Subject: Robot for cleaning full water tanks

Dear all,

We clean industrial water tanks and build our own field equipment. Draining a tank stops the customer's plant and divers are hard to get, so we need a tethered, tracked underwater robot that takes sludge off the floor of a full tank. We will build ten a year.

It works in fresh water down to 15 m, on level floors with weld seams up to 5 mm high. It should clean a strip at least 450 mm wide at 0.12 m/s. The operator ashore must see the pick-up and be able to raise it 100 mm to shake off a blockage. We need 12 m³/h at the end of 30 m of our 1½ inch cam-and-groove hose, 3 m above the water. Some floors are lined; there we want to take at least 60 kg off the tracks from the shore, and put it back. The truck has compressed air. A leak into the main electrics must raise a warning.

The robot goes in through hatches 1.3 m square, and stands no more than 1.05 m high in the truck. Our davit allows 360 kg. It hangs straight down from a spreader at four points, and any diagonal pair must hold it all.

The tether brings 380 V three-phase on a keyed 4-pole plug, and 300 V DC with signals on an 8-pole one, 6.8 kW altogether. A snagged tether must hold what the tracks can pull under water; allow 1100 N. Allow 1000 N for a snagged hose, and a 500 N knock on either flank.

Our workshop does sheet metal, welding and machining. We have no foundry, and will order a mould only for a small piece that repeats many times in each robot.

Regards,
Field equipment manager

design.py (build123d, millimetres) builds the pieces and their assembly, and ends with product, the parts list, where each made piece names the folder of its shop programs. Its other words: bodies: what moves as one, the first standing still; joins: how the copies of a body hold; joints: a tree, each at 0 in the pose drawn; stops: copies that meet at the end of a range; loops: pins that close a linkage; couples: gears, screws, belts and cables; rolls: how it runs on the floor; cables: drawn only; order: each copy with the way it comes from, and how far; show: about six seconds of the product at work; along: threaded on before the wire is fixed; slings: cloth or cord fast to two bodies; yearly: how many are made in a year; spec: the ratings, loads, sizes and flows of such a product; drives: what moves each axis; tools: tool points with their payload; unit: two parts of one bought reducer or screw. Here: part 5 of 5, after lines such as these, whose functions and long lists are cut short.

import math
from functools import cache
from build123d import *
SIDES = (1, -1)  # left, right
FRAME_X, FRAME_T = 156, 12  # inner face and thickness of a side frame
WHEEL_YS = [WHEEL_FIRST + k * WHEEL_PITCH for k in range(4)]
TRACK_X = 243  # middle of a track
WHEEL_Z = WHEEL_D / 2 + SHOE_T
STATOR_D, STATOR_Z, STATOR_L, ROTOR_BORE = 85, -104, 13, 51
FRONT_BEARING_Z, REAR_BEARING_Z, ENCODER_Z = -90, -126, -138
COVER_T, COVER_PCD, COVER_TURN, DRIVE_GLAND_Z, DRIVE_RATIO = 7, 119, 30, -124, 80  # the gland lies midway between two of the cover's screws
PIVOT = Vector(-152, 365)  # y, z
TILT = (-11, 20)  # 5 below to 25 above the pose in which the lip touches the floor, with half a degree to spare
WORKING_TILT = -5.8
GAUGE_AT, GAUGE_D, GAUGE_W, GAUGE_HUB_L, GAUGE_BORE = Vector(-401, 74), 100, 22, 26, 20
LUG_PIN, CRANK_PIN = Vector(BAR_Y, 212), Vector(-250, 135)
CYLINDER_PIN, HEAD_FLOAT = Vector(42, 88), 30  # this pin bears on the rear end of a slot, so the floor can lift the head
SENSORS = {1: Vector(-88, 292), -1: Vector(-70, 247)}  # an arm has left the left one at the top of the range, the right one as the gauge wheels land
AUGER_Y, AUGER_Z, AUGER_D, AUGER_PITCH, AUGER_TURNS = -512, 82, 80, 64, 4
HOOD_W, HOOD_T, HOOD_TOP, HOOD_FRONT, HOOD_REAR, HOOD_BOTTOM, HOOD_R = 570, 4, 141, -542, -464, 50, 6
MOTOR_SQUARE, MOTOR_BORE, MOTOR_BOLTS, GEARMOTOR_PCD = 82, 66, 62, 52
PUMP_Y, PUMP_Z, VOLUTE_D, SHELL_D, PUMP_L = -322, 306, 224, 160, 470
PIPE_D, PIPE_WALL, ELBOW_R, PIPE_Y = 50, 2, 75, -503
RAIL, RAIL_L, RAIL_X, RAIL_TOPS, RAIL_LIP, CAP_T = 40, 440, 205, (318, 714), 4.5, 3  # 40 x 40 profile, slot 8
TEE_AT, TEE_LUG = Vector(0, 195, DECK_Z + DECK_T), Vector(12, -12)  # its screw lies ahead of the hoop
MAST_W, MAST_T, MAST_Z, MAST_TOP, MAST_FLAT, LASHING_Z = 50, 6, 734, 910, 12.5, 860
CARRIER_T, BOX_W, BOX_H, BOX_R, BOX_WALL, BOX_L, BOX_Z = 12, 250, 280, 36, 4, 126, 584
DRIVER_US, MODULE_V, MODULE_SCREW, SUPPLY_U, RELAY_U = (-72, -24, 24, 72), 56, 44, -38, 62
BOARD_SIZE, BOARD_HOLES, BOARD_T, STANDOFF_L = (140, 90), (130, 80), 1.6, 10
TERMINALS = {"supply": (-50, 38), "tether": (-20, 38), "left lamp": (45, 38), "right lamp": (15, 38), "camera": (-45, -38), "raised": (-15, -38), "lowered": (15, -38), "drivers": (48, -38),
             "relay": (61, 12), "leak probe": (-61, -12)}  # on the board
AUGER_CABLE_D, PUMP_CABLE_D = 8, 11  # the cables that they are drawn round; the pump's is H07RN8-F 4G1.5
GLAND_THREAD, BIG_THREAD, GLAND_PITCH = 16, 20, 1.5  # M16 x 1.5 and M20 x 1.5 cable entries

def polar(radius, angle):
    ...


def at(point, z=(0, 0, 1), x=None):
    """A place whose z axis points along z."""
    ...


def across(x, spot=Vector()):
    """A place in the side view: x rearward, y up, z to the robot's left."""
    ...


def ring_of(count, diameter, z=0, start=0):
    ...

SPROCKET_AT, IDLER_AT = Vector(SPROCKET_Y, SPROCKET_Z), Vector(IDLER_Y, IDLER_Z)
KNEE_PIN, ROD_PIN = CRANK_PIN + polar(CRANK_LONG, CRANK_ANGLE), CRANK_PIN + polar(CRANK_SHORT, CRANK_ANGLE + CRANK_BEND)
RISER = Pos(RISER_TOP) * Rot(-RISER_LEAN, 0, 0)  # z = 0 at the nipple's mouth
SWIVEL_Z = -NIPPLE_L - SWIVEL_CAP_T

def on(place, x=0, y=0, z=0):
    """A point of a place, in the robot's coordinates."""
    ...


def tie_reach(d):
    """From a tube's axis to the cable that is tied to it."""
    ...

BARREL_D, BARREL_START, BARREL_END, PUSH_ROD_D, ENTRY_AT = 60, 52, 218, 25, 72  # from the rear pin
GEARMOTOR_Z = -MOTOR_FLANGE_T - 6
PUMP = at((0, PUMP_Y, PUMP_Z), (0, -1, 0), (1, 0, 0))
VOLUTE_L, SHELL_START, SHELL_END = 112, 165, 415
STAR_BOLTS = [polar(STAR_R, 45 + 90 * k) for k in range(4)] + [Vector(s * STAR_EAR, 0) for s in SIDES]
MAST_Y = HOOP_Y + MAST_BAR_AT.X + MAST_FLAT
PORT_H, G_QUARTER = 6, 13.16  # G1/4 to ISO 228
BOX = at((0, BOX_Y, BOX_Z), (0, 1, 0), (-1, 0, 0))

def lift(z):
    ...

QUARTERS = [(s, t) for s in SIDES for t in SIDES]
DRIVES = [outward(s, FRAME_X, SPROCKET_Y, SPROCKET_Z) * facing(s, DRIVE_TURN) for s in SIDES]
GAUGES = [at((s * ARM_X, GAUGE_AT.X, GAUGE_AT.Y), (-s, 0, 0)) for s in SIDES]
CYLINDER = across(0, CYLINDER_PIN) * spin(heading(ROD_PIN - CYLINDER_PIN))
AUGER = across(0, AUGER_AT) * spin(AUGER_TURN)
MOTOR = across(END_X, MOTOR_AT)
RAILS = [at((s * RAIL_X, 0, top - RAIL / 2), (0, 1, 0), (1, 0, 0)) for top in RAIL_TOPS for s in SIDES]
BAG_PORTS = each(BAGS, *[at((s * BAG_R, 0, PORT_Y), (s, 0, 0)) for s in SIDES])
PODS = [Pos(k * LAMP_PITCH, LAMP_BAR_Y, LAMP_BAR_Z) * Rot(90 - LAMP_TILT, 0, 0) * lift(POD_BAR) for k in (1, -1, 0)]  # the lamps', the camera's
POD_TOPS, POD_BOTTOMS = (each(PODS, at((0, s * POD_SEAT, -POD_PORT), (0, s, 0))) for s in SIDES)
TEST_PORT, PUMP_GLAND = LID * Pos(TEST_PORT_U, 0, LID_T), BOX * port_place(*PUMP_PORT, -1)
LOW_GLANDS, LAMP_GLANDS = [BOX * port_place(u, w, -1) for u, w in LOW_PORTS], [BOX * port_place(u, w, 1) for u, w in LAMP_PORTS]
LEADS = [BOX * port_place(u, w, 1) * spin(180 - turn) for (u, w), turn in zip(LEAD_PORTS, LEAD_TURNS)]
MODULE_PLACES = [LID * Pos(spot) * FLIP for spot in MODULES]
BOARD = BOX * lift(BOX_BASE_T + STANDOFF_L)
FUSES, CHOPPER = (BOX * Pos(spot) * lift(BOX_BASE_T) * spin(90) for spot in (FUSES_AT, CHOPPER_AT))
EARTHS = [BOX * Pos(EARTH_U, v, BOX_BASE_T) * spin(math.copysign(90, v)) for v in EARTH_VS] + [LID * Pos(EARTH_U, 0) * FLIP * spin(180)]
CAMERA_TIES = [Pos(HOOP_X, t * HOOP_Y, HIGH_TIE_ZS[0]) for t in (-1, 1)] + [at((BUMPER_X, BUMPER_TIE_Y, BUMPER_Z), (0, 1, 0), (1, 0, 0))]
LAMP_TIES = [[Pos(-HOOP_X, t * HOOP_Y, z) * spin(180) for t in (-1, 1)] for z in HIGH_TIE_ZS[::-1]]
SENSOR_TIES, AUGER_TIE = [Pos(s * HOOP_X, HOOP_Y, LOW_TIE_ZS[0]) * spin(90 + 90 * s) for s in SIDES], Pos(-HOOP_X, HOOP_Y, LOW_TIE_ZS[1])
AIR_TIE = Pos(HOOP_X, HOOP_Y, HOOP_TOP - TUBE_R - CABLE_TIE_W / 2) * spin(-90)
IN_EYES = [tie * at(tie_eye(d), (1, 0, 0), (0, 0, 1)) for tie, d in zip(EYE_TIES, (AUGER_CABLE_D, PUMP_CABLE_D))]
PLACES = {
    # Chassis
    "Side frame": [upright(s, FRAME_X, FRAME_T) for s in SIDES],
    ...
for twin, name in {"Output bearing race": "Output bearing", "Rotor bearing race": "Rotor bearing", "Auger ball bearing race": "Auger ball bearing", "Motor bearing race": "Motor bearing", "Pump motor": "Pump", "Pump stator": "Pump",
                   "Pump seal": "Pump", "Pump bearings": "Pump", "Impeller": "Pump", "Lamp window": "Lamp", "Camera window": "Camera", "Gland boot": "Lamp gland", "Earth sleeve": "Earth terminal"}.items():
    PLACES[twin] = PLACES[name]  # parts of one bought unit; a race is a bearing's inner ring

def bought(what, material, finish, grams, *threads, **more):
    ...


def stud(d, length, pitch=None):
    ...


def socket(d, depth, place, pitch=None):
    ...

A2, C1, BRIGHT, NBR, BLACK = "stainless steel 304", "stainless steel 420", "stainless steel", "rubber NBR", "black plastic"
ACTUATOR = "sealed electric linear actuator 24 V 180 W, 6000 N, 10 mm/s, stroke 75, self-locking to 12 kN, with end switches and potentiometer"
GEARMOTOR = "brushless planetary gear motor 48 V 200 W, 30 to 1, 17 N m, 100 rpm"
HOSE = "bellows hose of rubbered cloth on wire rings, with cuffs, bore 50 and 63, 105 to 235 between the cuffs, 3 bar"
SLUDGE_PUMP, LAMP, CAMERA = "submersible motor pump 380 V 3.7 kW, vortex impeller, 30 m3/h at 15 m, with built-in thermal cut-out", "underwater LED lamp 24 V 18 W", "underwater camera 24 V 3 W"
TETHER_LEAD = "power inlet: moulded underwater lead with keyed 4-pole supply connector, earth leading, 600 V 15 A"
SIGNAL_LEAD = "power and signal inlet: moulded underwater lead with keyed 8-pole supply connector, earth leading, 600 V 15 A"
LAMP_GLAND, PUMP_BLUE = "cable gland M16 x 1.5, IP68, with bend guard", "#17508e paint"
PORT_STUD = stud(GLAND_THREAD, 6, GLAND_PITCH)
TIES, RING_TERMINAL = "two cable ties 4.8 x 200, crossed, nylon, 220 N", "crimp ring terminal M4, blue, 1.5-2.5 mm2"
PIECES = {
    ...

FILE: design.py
    "Lid O-ring": bought("O-ring 280 x 3, NBR", NBR, "black rubber", 8),
    "Bonded seal": bought("bonded seal M5, 5.7 x 10 x 1, nitrile lip", A2, BRIGHT, 0.3),
    "Plug seal": bought("bonded seal M16, 16.7 x 24 x 1.5, nitrile lip", A2, BRIGHT, 2.3),
    "Test plug": bought("screw plug DIN 908 M16 x 1.5", A2, BRIGHT, 23, stud(GLAND_THREAD, 12, GLAND_PITCH)),
    "Lid handle": bought("bridge handle, hole centres 120, screwed from the front", "PA6-GF30", BLACK, 65),
    "Drive gland": bought("cable gland M16 x 1.5, cable 5 to 9, IP68", A2, BRIGHT, 22, PORT_STUD),
    "Box gland": bought("cable gland M16 x 1.5, long thread, cable 5 to 9, IP68", A2, BRIGHT, 25, stud(GLAND_THREAD, 10, GLAND_PITCH)),
    "Pump gland": bought("cable gland M20 x 1.5, long thread, cable 7 to 13, IP68", A2, BRIGHT, 42, stud(BIG_THREAD, 10, GLAND_PITCH)),
    "Gland nut": bought("lock nut M16 x 1.5 for a cable gland", A2, BRIGHT, 2.6, socket(GLAND_THREAD, 3, lift(3), GLAND_PITCH)),
    "Lead nut": bought("lock nut M20 x 1.5 for a cable gland", A2, BRIGHT, 4.3, socket(BIG_THREAD, 3, lift(3), GLAND_PITCH)),
    "Motor plug": bought("underwater plug with locking sleeve, M16 x 1.5, 8-pole", "rubber CR", "black rubber", 50, PORT_STUD),
    "Pivot bush": bought("polymer flanged bush 16 x 18 x 12", "acetal (POM)", "grey plastic", 1.3),
    "Link bush": bought("bronze-backed PTFE flanged bush 12 x 14 x 12, 250 MPa", "phosphor bronze", "bronze", 5),
    "Tilt cylinder": bought(ACTUATOR, "stainless steel 316", BRIGHT, 2900),
    "Tilt rod": bought(ACTUATOR, "stainless steel 316", "chrome", 550),
    "Limit sensor": bought("inductive proximity sensor M12 x 1, 24 V, range 6, normally open, angled lead, IP68", A2, BRIGHT, 36, stud(12, 30, 1)),
    "Spring pin": bought("spring pin ISO 8752 6 x 30", "stainless spring steel 301", BRIGHT, 4),
    "Head sprocket": bought("sprocket 06B-1, 15 teeth, bore 15 with keyway", A2, BRIGHT, 168, socket(5, 7, at((17, 0, 15), (1, 0, 0)))),
    "Head chain": bought("stainless roller chain 06B-1, hardened pins and bushes, 1.6 kN working load, 46 links", C1, BRIGHT, 180),
    "Motor seal": bought("radial shaft seal DIN 3760 15 x 26 x 7, NBR, pressure lip for 5 bar", NBR, "black rubber", 4),
    "Gearmotor": bought(GEARMOTOR, "steel C45", "black paint", 1750, *[socket(5, 10, place) for place in ring_of(4, GEARMOTOR_PCD, GEARMOTOR_Z)]),
    "Gearmotor shaft": bought(GEARMOTOR, C1, BRIGHT, 140),
    "Pump": bought(SLUDGE_PUMP, "cast iron", PUMP_BLUE, 13500, *[socket(8, 14, Pos(spot)) for spot in STAR_BOLTS]),
    "Pump motor": bought(SLUDGE_PUMP, "cast iron", PUMP_BLUE, 20000),
    "Pump stator": bought(SLUDGE_PUMP, "electrical steel M400-50A", "copper", 15500),
    "Pump seal": bought(SLUDGE_PUMP, A2, BRIGHT, 250),
    "Pump bearings": bought(SLUDGE_PUMP, "bearing steel 100Cr6", "steel", 260),
    "Impeller": bought(SLUDGE_PUMP, C1, "steel", 7500),
    "Elbow": bought("weld elbow 45 degrees, tube 50 x 2, radius 75", A2, "satin stainless steel", 145),
    "Hose cuff": bought(HOSE, "rubber EPDM", "#8e908a rubber", 24),
    "Top cuff": bought(HOSE, "rubber EPDM", "#a4a6a0 rubber", 30),
    "Hose bellows": bought(HOSE, "rubber EPDM", "#a4a6a0 rubber", 95),
    "Hose clamp": bought("worm-drive hose clip 50 to 70", A2, BRIGHT, 30),
    "Top clamp": bought("worm-drive hose clip 60 to 80", A2, BRIGHT, 34),
    "Rail cap": bought("end cap for 40 x 40 profile", "PA6", "#c4c6c2 plastic", 5),
    "Slot nut": bought("T-slot nut for profile, slot 8, M8", A2, BRIGHT, 12.6, socket(8, 7.6, lift(1.2))),
    "Eye bolt": bought("eye bolt DIN580 M10, 230 kg, stainless A2", A2, "polished stainless steel", 93, stud(10, 17)),
    "Air tee": bought("push-in tee for 6 mm tube", "acetal (POM)", "#24407c plastic", 10),
    "Air fitting": bought("push-in fitting G1/4 for 6 mm tube", "acetal (POM)", "#4068d8 plastic", 8, stud(G_QUARTER, 7, 1.337)),
    "Relief valve": bought("relief valve G1/4, 0.2 bar", "acetal (POM)", BLACK, 8, stud(G_QUARTER, 7, 1.337)),
    "Lamp": bought(LAMP, "aluminium 6061-T6", "black paint", 380, PORT_STUD),
    "Lamp window": bought(LAMP, "glass", "clear", 30),
    "Camera": bought(CAMERA, "aluminium 6061-T6", "#16305c paint", 80, PORT_STUD),
    "Camera window": bought(CAMERA, "glass", "clear", 5),
    "Lamp gland": bought(LAMP_GLAND, A2, BRIGHT, 22, PORT_STUD),
    "Gland boot": bought(LAMP_GLAND, NBR, "black rubber", 4),
    "Stay sleeve": bought("rubber hose 15 x 3, cut to 50", "rubber EPDM", "black rubber", 9),
    "Camera plug": bought("underwater plug with locking sleeve, M16 x 1.5, 4-pole", "acetal (POM)", "#4068d8 plastic", 50, PORT_STUD),
    "Motor driver": bought("four-quadrant motor driver 12 to 60 V, 15 A, 30 A peak, RS-485", "aluminium 6061-T6", "black paint", 180),
    "Converter": bought("isolated DC converter 300 V to 48 V 42 A and 24 V 12 A", "aluminium 6061-T6", "aluminium", 1200),
    "Brake chopper": bought("brake chopper for 48 V, clamps at 54 V, 30 A peak, with its resistor", "aluminium 6061-T6", "black paint", 150),
    "Pump relay": bought("three-phase solid-state relay 480 V 25 A, 24 V input", "aluminium 6061-T6", BLACK, 380),
    "Fuse block": bought("finger-safe fuse holder, 4 poles, with fuses 10 x 38: three 10 A aM 500 V, one 10 A 600 V DC", "PA66", "grey plastic", 270),
    "Earth washer": bought("serrated lock washer DIN 6798 A 4.3", A2, BRIGHT, 0.14),
    "Earth terminal": bought(RING_TERMINAL, "copper", "tin", 0.74),
    "Earth sleeve": bought(RING_TERMINAL, "PVC", "blue plastic", 0.09),
    "Cable tie": bought(TIES, "PA66", BLACK, 1.3),
    "Sensor tie": bought(TIES, "PA66", BLACK, 1.3),
    "Air tube tie": bought(TIES, "PA66", BLACK, 1.3),
    "Eye tie": bought("screw-mount cable tie, 4.8 wide, eye for M5, nylon, cut to an 8 mm cable", "PA66", BLACK, 1),
    "Pump tie": bought("screw-mount cable tie, 4.8 wide, eye for M5, nylon, cut to an 11 mm cable", "PA66", BLACK, 1),
    "Standoff": bought("hexagon standoff M3 x 10, male and female", "brass C360", "nickel", 2, stud(3, 5), socket(3, 7, lift(STANDOFF_L))),
    "Tether lead": bought(TETHER_LEAD, "TPU", "#85867f plastic", 130, stud(BIG_THREAD, 8, GLAND_PITCH)),
    "Tether plug": bought(TETHER_LEAD, "rubber CR", "black rubber", 55),
    "Signal lead": bought(SIGNAL_LEAD, "TPU", "#85867f plastic", 130, stud(BIG_THREAD, 8, GLAND_PITCH)),
    "Signal plug": bought(SIGNAL_LEAD, "rubber CR", "black rubber", 55),
}


def copies(*names, part=0, of=1):
    """The copies of some pieces: all, or one of several equal batches."""
    return [f"{name}-{k + 1}" for name in names for count in [len(PLACES[name]) // of] for k in range(part * count, (part + 1) * count)]


def some(name, *numbers):
    return [f"{name}-{k}" for k in numbers]


def way(place, z=1):
    return [round(v, 6) + 0.0 for v in on(place, z=z) - on(place)]


def put(names, direction, travel):
    return [{"put": copies(names) if isinstance(names, str) else names, "from": list(direction), "travel": travel}]


def fit(names, travel, z=1):
    """Steps that bring each copy in along its own z; those that come the same way share a step."""
    steps = {}
    for copy in copies(names) if isinstance(names, str) else names:
        name, number = copy.rsplit("-", 1)
        steps.setdefault(tuple(way(PLACES[name][int(number) - 1], z)), []).append(copy)
    return [step for direction, batch in steps.items() for step in put(batch, direction, travel)]


def bearings(name, numbers, travel, z=1):
    return [step for k in numbers for step in fit([f"{name}-{k}", f"{name} race-{k}"], travel, z)]


def group(name, first, *steps):
    return [{"group": name, "steps": [{"put": copies(first) if isinstance(first, str) else first}, *[step for batch in steps for step in batch]]}]


def pairs(first, second, how):
    """Joins each of the first copies with its equal share of the second."""
    first, second = (copies(names) if isinstance(names, str) else names for names in (first, second))
    return [[first[k * len(first) // len(second)], copy, how] for k, copy in enumerate(second)]


def hinge(name, base, moves, place, z=1, **more):
    return {"name": name, "type": "hinge", "on": base, "moves": moves, "at": list(on(place)), "axis": way(place, z), **more}


HANDS = ("left", "right")
X, Y, Z = Vector(1, 0, 0), Vector(0, 1, 0), Vector(0, 0, 1)
WHEELS = [f"{hand} wheel {k + 1}" for hand in HANDS for k in range(4)]
FLIGHTS = copies("Left flight", "Right flight")
PUMP_PARTS = copies("Pump", "Pump motor", "Pump stator", "Pump seal", "Pump bearings")

BODIES = {
    "chassis": ["Floor-1"],
    **{wheel: copies("Wheel hub", "Tyre", part=k, of=8) + some("Wheel bearing", 2 * k + 1, 2 * k + 2) for k, wheel in enumerate(WHEELS)},
    **{f"{hand} idler": [f"Idler-{k + 1}"] + some("Wheel bearing", 2 * k + 17, 2 * k + 18) for k, hand in enumerate(HANDS)},
    **{f"{hand} sprocket": copies("Output shaft", "Output bearing race", "Circlip", "Sprocket key", "Drive sprocket", "Sprocket washer", "Sprocket screw", "Flexspline", "Flexspline screw", part=k, of=2) for k, hand in enumerate(HANDS)},
    **{f"{hand} rotor": copies("Rotor shaft", "Rotor", "Wave generator", "Rotor bearing race", "Rotor key", "Rotor washer", "Rotor screw", "Encoder magnet", part=k, of=2) for k, hand in enumerate(HANDS)},
    "head": copies("Head arm", "Cross bar", "Link lug", "Pivot bush", "Hood", "Visor", "Visor strap", "End plate", "Drive plate", "Gauge axle", "Gauge screw", "Scraper lip", "Lip strip", "Lip screw", "Auger bearing housing", "Auger bearing",
                   "Auger seal housing", "Auger seal", "Auger ball bearing", "Sunk housing screw", "Housing screw", "Head chain", "Chain case", "Case gasket", "Chain slipper", "Slipper screw", "Slipper nut", "Case screw", "Grease nipple",
                   "Motor flange", "Motor seal", "Motor bearing", "Gearmotor", "Gearmotor screw", "Bonded seal", "Vent screw", "Heat sleeve", "Motor O-ring", "Motor housing", "Motor screw", "Motor cap",
                   "Motor cap screw", "Motor plug", "Pump cradle", "Pump clamp", "Pump clamp screw", "Mount screw", "Star gasket", "Star plate", "Star screw", "Pipe stub", "Elbow", "Slant pipe",
                   "Pipe collar", "Pipe foot", "Foot gasket", "Foot screw", "Foot nut") + PUMP_PARTS + ["Link bush-1", "Hose cuff-1", "Hose clamp-1", "Eye tie-1", "Tie screw-1"],
    "auger": copies("Auger core", "Drive stub", "Idle stub", "Spring pin", "Auger ball bearing race") + FLIGHTS + ["Head key-1", "Head sprocket-1", "Sprocket set screw-1"],
    "auger motor shaft": ["Gearmotor shaft-1", "Motor bearing race-1", "Sprocket spacer-1", "Head key-2", "Head sprocket-2", "Sprocket set screw-2"],
    "impeller": ["Impeller-1"],
    **{f"{hand} gauge wheel": [f"Gauge wheel-{k}"] for k, hand in enumerate(HANDS, 1)},
    "crank": ["Bell crank-1", "Crank hub-1", "Link bush-2", "Link bush-3"],
    "link": copies("Tilt link", "Link spacer") + some("Link pin", 1, 2) + some("Link clip", 1, 2),
    "cylinder": ["Tilt cylinder-1", "Link bush-4"],
    "rod": ["Tilt rod-1", "Link pin-3", "Link clip-3"],
    "nipple": ["Nipple-1", "Swivel O-ring-1"],
}

# Welds are TIG fillets; the hood's two end plates are welded on a mandrel through their bores. A bag panel's own seam is welded hot; its ends, loops and ports are cemented on.
# Motor parts and magnets are bonded with retaining compound. Screws without a lock nut or lock washer are set with threadlocker.
# The motor flange, the seal housing and their screws are bedded on sealant, so that the chain case is tight.
# Pressed bearings and bushes are also shut in by shoulders and washers; the water presses the shaft seals onto their seats.
JOINS = [
    *pairs("Floor", copies("Side frame", "Gusset", "Bulkhead", "Crank post", "Cylinder lug"), "weld"),
    *[join for name in ("Nose skid", "Gusset", "Hoop socket", "Tension lug", "Tilt stop", "Suspension sleeve", "Guide post") for join in pairs("Side frame", name, "weld")],
    *pairs("Bulkhead", "Side frame", "weld"),
    *pairs("Tail skid", "Side frame", "weld"),
    *pairs("Wheel hub", "Tyre", "glue"),
    *pairs(copies("Wheel hub", "Idler"), "Wheel bearing", "press"),
    *pairs("Motor carrier", "Stator", "glue"),
    *pairs("Rotor shaft", "Rotor", "glue"),
    *pairs("Rotor shaft", "Encoder magnet", "glue"),
    *pairs("Drive cover", "Encoder", "glue"),
    *pairs("Drive housing", "Output seal", "press"),
    *pairs("Hood", copies("Head arm", "Visor", "End plate", "Drive plate"), "weld"),
    *pairs("Visor", copies("Visor strap", "End plate", "Drive plate"), "weld"),
    *pairs("Cross bar", copies("Head arm", "Link lug"), "weld"),
    *pairs("Head arm", "Pivot bush", "press"),
    *pairs(["Link lug-1", "Bell crank-1", "Bell crank-1", "Tilt cylinder-1"], "Link bush", "press"),
    *pairs("Bell crank", "Crank hub", "press"),
    *pairs("Link spacer", "Tilt link", "weld"),
    *pairs("Auger core", FLIGHTS, "weld"),
    *pairs("Auger bearing housing", "Auger bearing", "press"),
    *pairs("Auger seal housing", copies("Auger seal", "Auger ball bearing"), "press"),
    *pairs("Auger core", "Spring pin", "press"),
    *pairs("Motor flange", "Motor seal", "press"),
    *pairs("Motor flange", "Motor bearing", "glue"),  # retaining compound
    *pairs("Gearmotor shaft", "Motor bearing race", "press"),
    *pairs("Gearmotor", "Heat sleeve", "glue"),
    *pairs("Hood", "Foot nut", "weld"),
    *pairs(["Pipe foot-1", "Pipe collar-1", "Elbow-1", "Slant pipe-1", "Elbow-2", "Pipe stub-1"], ["Pipe collar-1", "Elbow-1", "Slant pipe-1", "Elbow-2", "Pipe stub-1", "Star plate-1"], "weld"),
    *pairs("Hose bellows", copies("Hose cuff", "Top cuff"), "glue"),  # vulcanised by its maker
    *pairs(copies("Hose cuff", "Top cuff"), copies("Hose clamp", "Top clamp"), "clamp"),
    *pairs(["Pump-1", "Swivel body-1"], copies("Hose cuff", "Top cuff"), "press"),
    *pairs(["Rear hoop-1", "Front hoop-1"], "Rail lug", "weld"),
    *pairs("Carrier plate", ["Rear hoop-1", "Rear bumper-1"], "weld"),
    *pairs("Mast", copies("Mast rib", "Mast pad"), "weld"),
    *pairs("Deck", copies("Deck rib", "Swivel bracket"), "weld"),
    *[join for base in copies("Swivel body", "Deck rib") for join in pairs([base], "Swivel bracket", "weld")],
    *pairs("Stay", "Stay sleeve", "press"),
    *pairs("Rail", "Rail cap", "press"),
    *pairs("Top float", "Deck panel", "glue"),
    *[join for name in ("Bag end", "Bag loop", "Bag port") for join in pairs("Bag panel", name, "glue")],
    *pairs("Bag hoop", "Guard bar", "weld"),
    *pairs("Box wall", ["Box base-1", "Box rim-1"], "weld"),
    *pairs("Box rim", "Lid dowel", "press"),
    *pairs("Front hoop", some("Cable tie", 1, 4, 6), "tie"),
    *pairs("Rear hoop", some("Cable tie", 2, 5, 7, 8) + copies("Sensor tie", "Air tube tie"), "tie"),
    *pairs("Rear bumper", ["Cable tie-3"], "tie"),
]

JOINTS = [
    *[hinge(f"{hand} track", "chassis", f"{hand} sprocket", across(s * TRACK_X, SPROCKET_AT)) for hand, s in zip(HANDS, SIDES)],
    *[hinge(f"{hand} rotor", "chassis", f"{hand} rotor", across(s * (FRAME_X + STATOR_Z), SPROCKET_AT)) for hand, s in zip(HANDS, SIDES)],
    *[hinge(f"{hand} idler", "chassis", f"{hand} idler", across(s * TRACK_X, IDLER_AT)) for hand, s in zip(HANDS, SIDES)],
    *[hinge(wheel, "chassis", wheel, across(SIDES[k // 4] * TRACK_X, Vector(WHEEL_YS[k % 4], WHEEL_Z))) for k, wheel in enumerate(WHEELS)],
    hinge("tilt", "chassis", "head", across(0, PIVOT), -1, range=list(TILT)),
    hinge("auger", "head", "auger", AUGER, -1),  # forward, both flights feed toward the mouth
    hinge("auger motor", "head", "auger motor shaft", MOTOR, -1),
    hinge("impeller", "head", "impeller", PUMP * lift(-SHELL_START)),
    *[hinge(f"{hand} gauge wheel", "head", f"{hand} gauge wheel", place * lift(GAUGE_HUB_L / 2)) for hand, place in zip(HANDS, GAUGES)],
    hinge("crank", "chassis", "crank", across(0, CRANK_PIN)),
    hinge("link", "crank", "link", across(0, KNEE_PIN)),
    hinge("cylinder", "chassis", "cylinder", across(0, CYLINDER_PIN)),
    {"name": "rod", "type": "slide", "on": "cylinder", "moves": "rod", "at": list(on(CYLINDER, BARREL_END)), "axis": list(on(CYLINDER, 1) - on(CYLINDER)), "range": [-24, 51]},
    hinge("swivel", "chassis", "nipple", RISER * lift(SWIVEL_Z)),
]


def drive_steps(k):
    """One sealed track drive, built on the bench."""
    own, out, side = lambda *names: copies(*names, part=k, of=2), X * SIDES[k], HANDS[k]
    return [
        *group(f"{side} motor", own("Motor carrier"), fit(own("Stator", "Windings"), 30, -1), bearings("Rotor bearing", [2 * k + 1], 25),
               group(f"{side} rotor shaft", own("Rotor shaft"), fit(own("Rotor"), 40, -1), fit(own("Encoder magnet"), 10)), put([f"@{side} rotor shaft"], -out, 70),
               fit(own("Rotor key"), 10), fit(own("Wave generator"), 30, -1), fit(own("Rotor washer"), 10), fit(own("Rotor screw"), 20)),
        *group(f"{side} cover", own("Drive cover"), fit(own("Encoder"), 25), fit(own("Wave washer"), 15), bearings("Rotor bearing", [2 * k + 2], 15, -1), fit(own("Cover O-ring"), 20)),
        *group(f"{side} drive", own("Drive housing"), bearings("Output bearing", [2 * k + 1], 130), bearings("Output bearing", [2 * k + 2], 45), fit(own("Output shaft"), 250, -1), fit(own("Circlip"), 60),
               fit(own("Seal spacer"), 60), fit(own("Output seal")[:1], 58), fit(own("Output seal")[1:], 50), fit(own("Flexspline"), 110), fit(own("Flexspline screw"), 115), fit(own("Circular spline"), 85),
               put([f"@{side} motor"], -out, 90), fit(own("Carrier screw"), 90), put([f"@{side} cover"], -out, 25), fit(own("Cover screw"), 20), fit(own("Drive gland"), 15), [{"put": own("Sprocket key"), "path": [way(PLACES["Sprocket key"][k], 5), list(out * 40)]}]),
        *put([f"@{side} drive"], Y, 130), *fit(own("Drive bolt"), 30), *fit(own("Drive sprocket"), 70), *fit(own("Sprocket washer"), 10), *fit(own("Sprocket screw"), 25),
    ]


def wheel_steps(k, name, first, *before):
    """A wheel or idler with its two bearings, pushed on its axle."""
    side = SIDES[k // 4] if k < 8 else SIDES[k - 8]
    return [*group(name, [first], *before, fit(some("Wheel bearing", 2 * k + 1, 2 * k + 2), 25)), *put([f"@{name}"], X * side, 115)]


def bag_steps(k):
    own, name = lambda *names: copies(*names, part=k, of=2), f"{HANDS[k]} bag"
    hoops = [step for j in (2 * k + 1, 2 * k + 2) for step in group(f"bag hoop {j}", [f"Bag hoop-{j}"], fit([f"Guard bar-{j}"], 10)) + put([f"@bag hoop {j}"], X * SIDES[k], 340)]
    loops = [step for j, loop in enumerate(own("Bag loop")) for step in put([loop], Z * SIDES[j % 2], 25)]
    return [*group(name, own("Bag panel"), fit(own("Bag port"), 15), fit(own("Bag end"), 30), hoops, loops, fit(own("Air fitting", "Relief valve"), 15), fit(own("Guard plate"), 10), fit(own("Guard screw"), 15)),
            *put([f"@{name}"], X * SIDES[k], 60)]


def pod_steps(k, travel):
    own = lambda *names: copies(*names, part=k, of=3)
    return [*fit(own("Pod set screw"), 25), *group(f"pod lid {k + 1}", own("Pod lid"), fit(own("Pod O-ring"), 10, -1)), *put([f"@pod lid {k + 1}"], way(PODS[k]), travel), *fit(own("Pod screw"), 15)]


ORDER = [
    # The chassis is welded first
    {"put": ["Floor-1"]}, *put(["Side frame-1"], X, 20), *put(["Side frame-2"], -X, 20), *put(copies("Gusset", "Bulkhead"), Z, 180), *put("Crank post", Z, 30), *put("Cylinder lug", Z, 30),
    *put(["Tension lug-1"], -X, 20), *put(["Tension lug-2"], X, 20), *put("Nose skid", -Y, 90), *put("Tail skid", Y, 70), *fit("Suspension sleeve", 95), *fit("Tilt stop", 55), *fit("Guide post", 10), *fit("Hoop socket", 30),
    # Running gear
    *fit("Suspension bush", 40), *fit("Thrust washer", 10), *fit("Wheel axle", 115), *fit("Bush washer", 10), *fit("Axle screw", 22),
    *[step for k, wheel in enumerate(WHEELS) for step in wheel_steps(k, wheel, f"Wheel hub-{k + 1}", fit(copies("Tyre", part=k, of=8), 45))],
    *fit("Idler axle", 10), *fit("Tension slide", 10), *fit("Idler screw", 50),
    *[step for k, hand in enumerate(HANDS) for step in wheel_steps(8 + k, f"{hand} idler", f"Idler-{k + 1}")],
    *fit("End washer", 10), *fit("End screw", 25),
    *[step for k in (1, 2) for step in group(f"jack {k}", [f"Jack screw-{k}"], fit([f"Jack nut-{k}"], 45, -1)) + [{"put": [f"@jack {k}"], "path": [[0, 40, 0], [-20 * SIDES[k - 1], 0, 0], [0, 0, 250]]}]],
    *drive_steps(0), *drive_steps(1), *put(["Track guide-1"], X, 70), *put(["Track guide-2"], -X, 70), *fit("Guide screw", 25),
    {"put": copies("Track chain"), "in_place": "wound"},  # each chain is laid on open and closed with a riveted outer link, which passes between the hubs' flanges
    *fit("Track shoe", 10), *fit("Shoe screw", 15),
    # Tilt linkage
    *group("link", "Link spacer", put(["Tilt link-1"], X, 10), put(["Tilt link-2"], -X, 10)),
    *group("crank", "Bell crank", fit("Crank hub", 30), fit(some("Link bush", 2, 3), 15), put(["@link"], Z, 40), fit(["Link pin-2"], 35), put(["Link clip-2"], Z, 20),
           put(["Tilt cylinder-1", "Tilt rod-1"], Y, 40), fit(["Link bush-4"], 15), fit(["Link pin-3"], 35), put(["Link clip-3"], Z, 20)),
    *put(["@crank"], Z, 200), {"put": ["Crank pin-1"], "path": [[72, 0, 0], [0, 0, 300]]}, *put("Crank clip", Z, 25), *fit(["Link pin-4"], 35), *put(["Link clip-4"], Z, 20),
    # Head, with auger, motor and pump
    *group("auger", "Auger core", *[fit(copies("Left flight", "Right flight", part=k, of=AUGER_TURNS), 275 - k * AUGER_PITCH) for k in range(AUGER_TURNS)]),
    *group("motor cap", "Motor cap", fit(["Motor O-ring-2"], 10, -1), fit("Motor plug", 12)),
    *group("gearmotor", "Motor flange", fit(["Motor seal-1"], 28), fit(["Motor seal-2"], 20), fit(["Motor O-ring-1"], 12, -1), fit(["Gearmotor-1", "Gearmotor shaft-1"], 75, -1), fit(copies("Bonded seal")[:4], 20), fit("Gearmotor screw", 45),
           bearings("Motor bearing", [1], 42), fit("Heat sleeve", 75, -1), fit("Motor housing", 145, -1), put(["@motor cap"], -X, 10), fit("Motor cap screw", 30), fit(["Bonded seal-5"], 10), fit("Vent screw", 12)),
    *group("chain case", "Chain case", fit("Slipper screw", 25), fit("Slipper nut", 30), fit("Chain slipper", 10, -1), fit("Grease nipple", 10)),  # the slipper is set once the case is on
    *group("suction pipe", "Pipe foot", fit("Pipe collar", 10), fit(["Elbow-1"], 10), fit("Slant pipe", 10), fit(["Elbow-2"], 10), put("Pipe stub", Y, 10), put("Star plate", Y, 10)),
    *group("head", "Hood", fit("Foot nut", 10), put("Visor", -Z, 30), put("Visor strap", -Y + Z, 20), put("End plate", -X, 10), put("Drive plate", X, 10), put("Head arm", Z, 100), put("Cross bar", Z, 80), put("Link lug", -Z, 10),
           fit("Pivot bush", 15), fit(["Link bush-1"], 15),
           group("idle bearing", "Auger bearing housing", fit("Auger bearing", 20)), [{"put": ["@idle bearing"], "path": [[2, 0, 0], [0, 0, -80]]}],
           group("sealed bearing", "Auger seal housing", fit(["Auger seal-1"], 28, -1), fit(["Auger seal-2"], 20, -1), bearings("Auger ball bearing", [1], 12)), [{"put": ["@sealed bearing"], "path": [[-12, 0, 0], [0, 0, -80]]}],
           fit("Sunk housing screw", 20), fit("Housing screw", 20), put(["@auger"], -Z, 90), fit("Drive stub", 80), fit("Idle stub", 75), fit("Spring pin", 35),
           put("Scraper lip", -Z, 60), put("Lip strip", -Z, 60), fit("Lip screw", 20), put(["@gearmotor"], -X, 45), fit("Motor screw", 40), fit("Sprocket spacer", 32), fit("Head key", 8), fit("Head sprocket", 30), fit("Sprocket set screw", 12),
           [{"put": ["Head chain-1"], "in_place": "wound"}], fit("Case gasket", 45), put(["@chain case"], X, 45), fit("Case screw", 15),
           put("Pump cradle", -Z, 100), fit("Mount screw", 30), put(PUMP_PARTS + ["Impeller-1"], Z, 220), fit("Star gasket", 10), fit("Foot gasket", 10), put(["@suction pipe"], Z, 260),
           fit("Foot screw", 22), fit("Star screw", 22), put("Pump clamp", Z, 100), fit("Pump clamp screw", 70), put(["Eye tie-1"], X, 10), fit(["Tie screw-1"], 12)),
    *put(["@head"], Z, 260), *fit("Pivot stub", 60), *fit("Stub screw", 20), {"put": ["Link pin-1"], "path": [[52, 0, 0], [0, -45, 0], [0, 0, 300]]}, *put(["Link clip-1"], Z, 12), *fit("Limit sensor", 42),
    *[step for k in (1, 2) for step in group(f"gauge wheel {k}", [f"Gauge axle-{k}"], fit([f"Gauge wheel-{k}"], 30, -1)) + put([f"@gauge wheel {k}"], -Z, 130)], *fit("Gauge screw", 30),
    # Upper frame
    *group("rear hoop", "Rear hoop", put(some("Rail lug", 3, 4), -Z, 480), put(some("Rail lug", 1, 2), -Z, 90), fit("Carrier plate", 10), put("Rear bumper", Y, 10)),
    *group("front hoop", "Front hoop", put(some("Rail lug", 7, 8), -Z, 480), put(some("Rail lug", 5, 6), -Z, 90)),
    *put(["@rear hoop"], Z, 70), *put(["@front hoop"], Z, 70), *fit("Socket bolt", 50),
    *[{"put": [f"Socket nut-{k}"], "path": [[-11 * s, 0, 0], *([[0, 200, 0]] if t > 0 else [[0, -60, 0], [10 * s, 0, 0], [0, 0, 550]])]} for k, (s, t) in enumerate(QUARTERS, 1)],
    *[step for k, rail in enumerate(RAILS) for step in group(f"rail {k + 1}", [f"Rail-{k + 1}"], *[put([f"Slot nut-{j + 1}"], Y, round(RAIL_L / 2 + 15 - on(nut).Y)) for j, nut in sorted(enumerate(PLACES["Slot nut"]), key=lambda row: on(row[1]).Y)
                                                                                                     if abs((on(nut) - on(rail)).X) + abs((on(nut) - on(rail)).Z) < RAIL], fit(copies("Rail cap", part=k, of=4), 15))
      + put([f"@rail {k + 1}"], X * SIDES[k % 2], 50)],
    *fit("Lug screw", 20), *put(some("Hoop block", 1, 2, 5, 6), X, 70), *put(some("Hoop block", 3, 4, 7, 8), -X, 70), *fit("Block screw", 45), *put(["Stay clamp-1"], X, 20), *put(["Stay clamp-2"], -X, 20), *put(["Stay clamp cap-1"], -X, 20), *put(["Stay clamp cap-2"], X, 20), *fit("Stay clamp screw", 35),
    *group("hose", copies("Hose cuff", "Top cuff", "Hose bellows"), fit(copies("Hose clamp", "Top clamp"), 20, -1)), *put(["@hose"], way(RISER), 40),
    *group("nipple", "Nipple", fit("Swivel O-ring", 15, -1)),
    *group("deck", "Deck", put("Deck rib", -Z, 10), put("Swivel bracket", -Z, 45), put("Swivel body", -Y, 20), put(["@nipple"], way(RISER), 35), fit("Swivel cap", 65), fit("Swivel cap screw", 20), *[put([name], -Z, 200) for name in ("Top float-1", "Float-2", "Float-1")], fit("Deck panel", 10),
           fit("Tie rod", 310), fit("Float washer", 25), fit("Tie nut", 25)),
    {"put": ["@deck"], "path": [way(RISER, 36), [0, -42, 0], [0, 0, 330]]}, *fit("Deck screw", 20), {"put": ["Air tee-1"], "path": [[0, 0, 10], [0, -18, 0], [0, 0, 100]]}, *fit("Tee screw", 15),  # the swivel's tail slides into the hose
    *[step for k in range(1, 5) for step in group(f"eye {k}", [f"Eye plate-{k}"], fit([f"Eye bolt-{k}"], 20)) + put([f"@eye {k}"], Z, 30)], *fit("Eye plate screw", 35),  # their heads keep the eye from turning
    *group("mast plate", "Mast", put("Mast rib", Y, 10), put("Mast pad", -Y, 10)),
    *group("mast", "Mast bar", put(["Mast clamp-1"], X, 10), put(["Mast clamp-2"], -X, 10), fit("Mast bar screw", 40), put(["@mast plate"], Y, 15), fit("Mast screw", 30)),
    *put("Mast clamp cap", -Z, 18), *put(["@mast"], Z, 60), *fit("Mast foot screw", 40), *fit("Mast clamp screw", 50),
    # Electronics housing
    *group("lid", "Box lid", fit(copies("Motor driver", "Converter", "Pump relay"), 10), fit(copies("Module screw")[:-4], 12), fit(["Earth washer-5"], 10), fit(["Earth terminal-5", "Earth sleeve-5"], 10), fit(["Earth screw-5"], 12),
           fit("Lid O-ring", 10, -1), fit("Lid handle", 10), fit("Handle screw", 45), fit("Plug seal", 10), fit("Test plug", 15)),

    *group("box", "Box base", fit("Box wall", 10), fit("Box rim", 10), fit("Lid dowel", 20), fit(copies("Box gland", "Pump gland"), 12), *[put(copies(f"{name} lead", f"{name} plug"), Z, 15) for name in ("Tether", "Signal")],
           [{"put": [nut], "path": [way(place, 30), [0, 150, 0]]} for name in ("Gland nut", "Lead nut") for nut, place in zip(copies(name), PLACES[name])],
           fit(copies("Earth washer")[:4], 150), *[fit([f"Earth terminal-{k}", f"Earth sleeve-{k}"], 150) for k in (1, 2, 3, 4)], fit(copies("Earth screw")[:4], 150),
           fit(copies("Fuse block", "Brake chopper"), 150), fit(copies("Module screw")[-4:], 150), fit("Standoff", 150), fit("Control board", 140), fit("Board screw", 140)),
    *put(["@box"], Y, 20), *fit("Box screw", 25), *put(["@lid"], Y, 75), *fit("Lid screw", 25), *put("Pump tie", Y, 10), *fit(["Tie screw-2"], 12),
    # Lamp bar and bags
    *group("lamp bar", "Lamp bar", put(["Pod-3"], X, 240), put(["Pod-1"], X, 90), put(["Pod-2"], -X, 90), *[pod_steps(k, 15) for k in range(3)], fit(copies("Lamp", "Lamp window", "Camera", "Camera window"), 12),
           fit(copies("Lamp gland", "Gland boot", "Camera plug"), 12), *[group(f"stay {k}", [f"Stay-{k}"], fit([f"Stay sleeve-{k}"], 70)) + put([f"@stay {k}"], Y, 10) for k in (1, 2)], fit("Stay screw", 35)),
    *put(["@lamp bar"], -Y, 90), *fit("Stay set screw", 20), *bag_steps(0), *bag_steps(1), *fit("Block set screw", 12),
    {"put": copies("Cable tie", "Sensor tie", "Air tube tie"), "in_place": "tied"},
]


def cable(d, finish, *points):
    """Through points (body, x, y, z), each heading from the point before to the next unless a direction follows."""
    spots = [Vector(p[1:4]) for p in points]
    ways = [Vector(p[4]) if len(p) > 4 else (spots[min(k + 1, len(spots) - 1)] - spots[max(k - 1, 0)]) for k, p in enumerate(points)]
    return {"d": d, "finish": finish, "through": [[p[0], list(spot), list(direction.normalized())] for p, spot, direction in zip(points, spots, ways)]}


def through(body, gland, *heights):
    """Points on a gland's axis, passed in the order given."""
    return [(body, *on(gland, z=z), way(gland, 1 if heights[-1] > heights[0] else -1)) for z in heights]


def fixed(*spots):
    return [("chassis", *spot) for spot in spots]


def on_head(*spots):
    return [("head", *spot) for spot in spots]


def tied(tie, direction, d=7):
    return (*on(tie, tie_reach(d)), direction)


def in_box(*spots):
    return fixed(*[on(BOX, *spot) for spot in spots])


def slack(u):
    """The service loop of a lead between box and lid: with it the lid comes off its dowels and lies on the bumper."""
    return in_box((u, 10, 60), (u, -60, 56), (u, -94, 80), (u, -60, 104), (u, -10, 100))


def to_driver(k):
    """Up through a gland of the rear row and round a service loop to the terminals of a driver."""
    u = DRIVER_US[k]
    return through("chassis", LOW_GLANDS[3 + k], 30, -12) + in_box((u, -92, 86), (u, -48, 62), (u, -4, 62), (u, 16, 88), (u, -8, 112)) + fixed((*on(MODULE_PLACES[k], 0, -8, 33), -Z))


def to_board(gland, terminal):
    u, v = TERMINALS[terminal]
    return through("chassis", gland, 30, -12) + fixed((*on(BOARD, u, v, 8), on(BOARD, u, v) - on(BOARD, u, 2 * v, 30)))


RUBBER, GREY, PALE, GREEN_YELLOW = "black rubber", "#77786f plastic", "#e2dad4 plastic", "#a8c020 plastic"
PUMP_WAY = [("head", *on(PUMP, 40, 0, -PUMP_L - 16), Y), *fixed((34, 222, 282), (2, 258, 246), (-52, 254, 260), (*on(IN_EYES[1]), Z)), *through("chassis", PUMP_GLAND, 30, -12)]
DRIVE_WAYS = {k: through("chassis", gland, -20, 24) + fixed((s * 27, 314, 338)) for gland, s, k in zip(PLACES["Drive gland"], SIDES, (1, 2))}  # by the number of the driver

# Electrics. The tether ends at the two plugs. Cabinet, compressor and console stand ashore, with the earth-leakage breaker and the contactor that both stop buttons drop, and with it every rail.
#   380 V three-phase, 8 A:          4-pole plug -> three fuses 10 A aM -> pump relay -> pump, 4 x 1.5 mm2; the pump has its own thermal cut-out
#   Earth:                           each plug -> its own screw on the housing's base, which is bolted to the frame; the pump's core and the lid's wire have a screw each
#   300 V DC, 8 A, RS-485 and video: 8-pole plug -> fuse 10 A -> converter; 8-pole plug -> control board
#   48 V, 42 A, from the converter:  left and right driver -> track motors, 9.2 A, limited to 14 A, with Hall sensors, encoder and leak probe in the same cable;
#                                    auger driver -> gearmotor, 5 A, limited to 10 A; 38 A with all three at their limits. The brake chopper takes what they give back
#   24 V, 12 A, from the converter:  tilt driver -> actuator, 7.5 A, with its potentiometer in the same cable; control board -> two lamps, 0.75 A each, camera, pump relay's input,
#                                    two limit sensors, three leak probes in parallel
#   5 V, 0.1 A, on the control board: its controller and the RS-485 bus, which runs on from driver to driver
# The upper sensor opens at the top of the range, so a broken lead stops the lift too. The lower one opens as the gauge wheels land, and stops the actuator there: the head hangs on it,
# so drag can't draw it under, and a rise in the floor lifts it on its wheels, up to 14 degrees in the slot. Into a sump it is lowered by hand. The tracks have no brake: they work on a level floor.
CABLES = [
    *[cable(8, RUBBER, *run, *to_driver(k)) for k, run in DRIVE_WAYS.items()],
    *[cable(2.5, RUBBER, *fixed((*on(drive, 11, 0, ENCODER_Z + 1.5), on(drive, 1) - on(drive)), on(drive, 25, 0, ENCODER_Z + 7), (*on(drive, 43, 0, DRIVE_GLAND_Z - 2), on(drive, 1) - on(drive)))) for drive in DRIVES],
    *[cable(2, RUBBER, *fixed((*on(drive, 50, 0, DRIVE_GLAND_Z - 4), -Z), *[on(drive, *tuple(polar(49, a))[:2], DRIVE_GLAND_Z - 7) for a in range(30, 181, 30)])) for drive in DRIVES],  # leak probes
    cable(5, RUBBER, *through("head", PLACES["Motor plug"][0], -37, 10)),
    cable(AUGER_CABLE_D, RUBBER, *through("head", PLACES["Motor plug"][0], 10, 64), *on_head((-12, -511, 230), (-65, -488, 235), (-100, -433, 269), (-108, -385, 305), (-110, -310, 360), (*on(IN_EYES[0]), Y)),
          *fixed((-118, -120, 418), (-128, -40, 440), (-136, 60, 430), (-141, 135, 368), tied(AUGER_TIE, Y), (-124, 280, 342), (-84, 324, 362)), *to_driver(3)),
    cable(7, RUBBER, *through("cylinder", CYLINDER * Pos(ENTRY_AT, 0), BARREL_D / 2, BARREL_D / 2 + 16), *fixed((74, -14, 104), (84, 50, 124), (92, 150, 134), (98, 186, 205), (90, 236, 272), (74, 318, 350)), *to_driver(0)),
    cable(PUMP_CABLE_D, RUBBER, *PUMP_WAY),  # its sheath ends inside the gland; the three phases go on in a sleeve, with a turn of slack for the lid
    cable(7, RUBBER, *PUMP_WAY, *in_box((80, -84, 44), (82, -20, 44), (82, 8, 70), (82, -20, 96), (84, -56, 96), (94, -82, 68), (99, -54, 42), (99, 10, 44)),
          *fixed((*on(BOX, 96, 64, 46), Z), (*on(BOX, 88, 96, 78), Y), (*on(MODULE_PLACES[5], 16, -8, 40), -Z))),
    cable(3, GREEN_YELLOW, *PUMP_WAY, *fixed((*on(EARTHS[3], 18, 0, 2.5), Z))),  # the earth core, inside that cable as far as the gland
    *[cable(5, RUBBER, *fixed((*on(sensor, 16, 0, 10), Y), (s * 177, 5, SENSORS[s].Y + 12), (s * 165, 85, 318), (s * 149, 160, 333), tied(tie, Y, 5), (s * 112, 264, 328), (s * 42, 276, 352)), *to_board(LOW_GLANDS[k], limit))
      for sensor, tie, s, k, limit in zip(PLACES["Limit sensor"], SENSOR_TIES, SIDES, (1, 2), ("raised", "lowered"))],
    cable(4, RUBBER, *through("chassis", POD_BOTTOMS[2], -6, -51)),
    cable(7, RUBBER, *through("chassis", POD_TOPS[2], 58, 64), *fixed((5, -368, 683), (30, -330, 679), (78, -300, 649), (137, -278, 641), (174, -246, 646), tied(CAMERA_TIES[0], Y), (170, -130, 652), (170, 120, 650),
          tied(CAMERA_TIES[1], Y), (180, 272, 622), (176, 298, 550), (164, 290, 465), tied(CAMERA_TIES[2], -Z), (112, 280, 335), (74, 277, 365)), *to_board(LOW_GLANDS[0], "camera")),
    cable(7, GREY, *through("chassis", POD_BOTTOMS[0], -6, -14)[:1], *through("chassis", POD_TOPS[0], 0, 66), *fixed((128, -362, 688), (47, -326, 640), (-41, -306, 600), (-130, -282, 604), (-174, -246, 622), tied(LAMP_TIES[0][0], Y),
          (-170, -130, 632), (-170, 120, 632), tied(LAMP_TIES[0][1], Y), (-179, 268, 652), (-164, 286, 722), (-127, 298, 782), (-84, 325, 790)), *to_board(LAMP_GLANDS[0], "left lamp")),
    cable(7, GREY, *through("chassis", POD_BOTTOMS[1], -6, -14)[:1], *through("chassis", POD_TOPS[1], 0, 66), *fixed((-130, -362, 688), (-98, -330, 672), (-100, -296, 640), (-140, -272, 636), (-174, -244, 644), tied(LAMP_TIES[1][0], Y),
          (-170, -130, 652), (-170, 120, 652), tied(LAMP_TIES[1][1], Y), (-170, 280, 672), (-146, 340, 745), (-95, 368, 790), (-45, 356, 785)), *to_board(LAMP_GLANDS[1], "right lamp")),
    # Inside the housing
    *[cable(d, RUBBER, *fixed((*on(lead, z=-8), -Z), (*on(FUSES, v, -8, 49), X))) for d, lead, v in ((9, LEADS[0], -8), (6, LEADS[1], 24))],
    cable(9, RUBBER, *fixed((*on(FUSES, -8, 0, 53), Y)), *slack(48), *fixed((*on(MODULE_PLACES[5], -14, 8, 40), Z))),
    cable(6, RUBBER, *fixed((*on(FUSES, 24, 0, 53), Y)), *slack(-54), *fixed((*on(MODULE_PLACES[4], -20, 8, 50), Z))),
    *[cable(3, GREEN_YELLOW, *fixed((*on(lead, z=-8), -Z), *bend, (*on(earth, 18, 0, 2.5), -Z))) for lead, earth, bend in zip(LEADS, EARTHS, ([], [on(BOX, 62, 92, 40)]))],
    cable(3, GREEN_YELLOW, *fixed((*on(EARTHS[2], 18, 0, 2.5), Z), on(BOX, 104, 30, 36)), *slack(108)[:-1], *in_box((96, -24, 120), (60, -2, 136)), *fixed((*on(EARTHS[4], 18, 0, 2.5), -X))),
    cable(5, RUBBER, *fixed((*on(CHOPPER, 0, 0, 28), Y), on(BOX, -20, -60, 52), on(BOX, -80, -10, 52), on(BOX, -100, 22, 56)), *slack(-100)[1:], *fixed((*on(MODULE_PLACES[4], -48, 8, 50), Z))),
    *[cable(5, RUBBER, *fixed((*on(MODULE_PLACES[4], 24 * k - 36, 8, 50), -Z), (*on(MODULE_PLACES[k], -10, -8, 33), -Z))) for k in range(4)],
    *[cable(4, RUBBER, *fixed((*on(MODULE_PLACES[k], 12, 0, 36), -Y), on(MODULE_PLACES[k], 24, 0, 48), (*on(MODULE_PLACES[k + 1], -12, 0, 36), Y))) for k in range(3)],
    *[cable(4, RUBBER, *fixed((*on(BOARD, *TERMINALS[end], 10), Y)), *slack(lane), *fixed((*on(module, u, v, height + 5), Z * math.copysign(1, v))))
      for module, u, v, height, end, lane in ((MODULE_PLACES[4], -6, 8, 45, "supply", -42), (MODULE_PLACES[5], 0, 8, 35, "relay", 58), (MODULE_PLACES[3], 12, -8, 28, "drivers", 90))],
    cable(4, RUBBER, *fixed((*on(LEADS[1], z=-8), -Z), on(BOX, 32, 70, 72), (*on(BOX, 5, 34, 66), X - Z), (*on(BOARD, *TERMINALS["tether"], 10), -Y))),
    cable(2, RUBBER, *fixed((*on(BOARD, *TERMINALS["leak probe"], 10), Y), on(BOARD, -90, -70, 20), (*on(BOX, -90, BOX_WALL + 3 - BOX_H / 2, 25), -Z))),  # its two bare ends are the leak probe
    *[cable(2, RUBBER, *run, *through("chassis", LOW_GLANDS[3 + k], 30, -12), *in_box((DRIVER_US[k] - 14, -110, 84), (-64, -78, 66), (-64, -36, 48)), *fixed((*on(BOARD, *TERMINALS["leak probe"], 10), -Y)))
      for k, run in DRIVE_WAYS.items()],  # the pair of each drive's leak probe, inside the drive's cable as far as the gland
    # Air tubes; the third is the tail that is joined to the air line from the shore. Filled, the bags take 70 kg off the tracks.
    cable(6, PALE, *fixed((*on(Pos(TEE_AT), 12, 0, 7), X), (*on(Pos(TEE_AT), 40, 0, 7), X), (100, 190, 733), tied(AIR_TIE, X, 6), (243, 178, 733), (336, 125, 720), (402, 68, 704)), *through("chassis", BAG_PORTS[0], 30, 12)),
    cable(6, PALE, *fixed((*on(Pos(TEE_AT), -12, 0, 7), -X), (*on(Pos(TEE_AT), -40, 0, 7), -X), (-105, 184, 745), (-154, 178, 775), (-208, 160, 790), (-281, 125, 758), (-334, 85, 720), (-392, 54, 696)), *through("chassis", BAG_PORTS[2], 30, 12)),
    cable(6, PALE, *fixed((*on(Pos(TEE_AT), 0, -12, 7), -Y), (8, 160, 732), (22, 115, 742), (23, 47, 745), (-5, -38, 745), (-68, -59, 735), (-165, -16, 724))),
]

product = {
    "name": "Tracked underwater cleaning robot",
    "yearly": 10,
    "pieces": PIECES,
    "bodies": BODIES,
    "joins": JOINS,
    "joints": JOINTS,
    "stops": [{"joint": "tilt", "at": TILT[0], "between": ["Head arm-1", "Nose skid-1"]}],
    "loops": [{"between": ["link", "head"], "at": list(on(across(0, LUG_PIN))), "axis": [1, 0, 0]}, {"between": ["rod", "crank"], "at": list(on(across(0, ROD_PIN))), "axis": [1, 0, 0]}],
    "couples": [
        *[{"follows": f"{hand} rotor", "drive": f"{hand} track", "ratio": -DRIVE_RATIO, "between": [f"Wave generator-{k}", f"Flexspline-{k}"], "unit": True} for k, hand in enumerate(HANDS, 1)],
        *[{"follows": f"{hand} idler", "drive": f"{hand} track", "between": [f"Idler-{k}", f"Drive sprocket-{k}"], "belt": f"Track chain-{k}"} for k, hand in enumerate(HANDS, 1)],
        *[{"follows": wheel, "drive": f"{HANDS[k // 4]} track", "between": [f"Tyre-{2 * k + 1}", f"Drive sprocket-{k // 4 + 1}"], "belt": f"Track chain-{k // 4 + 1}"} for k, wheel in enumerate(WHEELS)],
        {"follows": "auger", "drive": "auger motor", "between": ["Head sprocket-1", "Head sprocket-2"], "belt": "Head chain-1"},
    ],
    "drives": [
        *[{"joint": f"{hand} track", "by": [f"Stator-{k}", f"Rotor-{k}"], "rated": 84, "peak": 125, "speed": 180} for k, hand in enumerate(HANDS, 1)],  # 1830 N a track at 0.14 m/s; the driver limits the peak
        {"joint": "tilt", "by": ["Tilt cylinder-1", "Tilt rod-1"], "rated": 570, "peak": 570, "speed": 5, "brake": True},  # no brake as such: the screw locks itself
        {"joint": "auger motor", "by": ["Gearmotor-1", "Gearmotor shaft-1"], "rated": 17, "peak": 34, "speed": 600},
        {"joint": "impeller", "by": ["Pump stator-1", "Impeller-1"], "rated": 10, "peak": 22, "speed": 20700},
    ],
    "tools": [{"on": "Hood-1", "at": [0, AUGER_Y, AUGER_Z], "payload_kg": 10}],  # sludge in hood, pipe and pump; an estimate
    "rolls": {"along": [0, -1, 0], "wheels": [[wheel, *copies("Tyre", part=k, of=8)] for k, wheel in enumerate(WHEELS)], "driven_by": WHEELS[3]},  # on the top plates that the chain lays down
    "slings": [["Hose bellows-1", "chassis", "head"]],  # its cloth is fast to both and folds
    "cables": CABLES,
    "order": ORDER,
    "show": [
        {"move": {"tilt": 11, "left track": 360, "right track": 360}, "seconds": 2.2},
        {"move": {"tilt": WORKING_TILT}, "seconds": 3.2},
        {"move": {"auger motor": 1200, "impeller": 3600, "left track": 720, "right track": 720, "left gauge wheel": -300, "right gauge wheel": 300}, "seconds": 2, "steady": True},
    ],
    "spec": {"size": [1100, 1100, 910], "grams": 320000, "volts": 380, "watts": 6800, "ip": 68,
             "loads": [{"on": "Eye bolt-1", "newtons": 1570, "way": [0, 0, 1]},  # half the robot
                       {"on": "Mast-1", "newtons": 1100, "way": [0, 1, 0], "at": [0, MAST_Y + MAST_T, LASHING_Z]},  # the tracks' grip under water, against a snagged tether
                       {"on": "Nipple-1", "newtons": 1000, "way": [0, 1, 0]}, {"on": "Nipple-1", "newtons": 1000, "way": way(RISER)},  # a snagged hose
                       {"joint": "auger", "newton_metres": 34}],  # a jam
             "flows": [{"of": "water", "bar": 1.5, "in": [0, PIPE_Y, HOOD_TOP - 2], "out": list(on(RISER, z=-5)), "bore": 38}]},  # from the mouth through pump and hose to the nipple
}
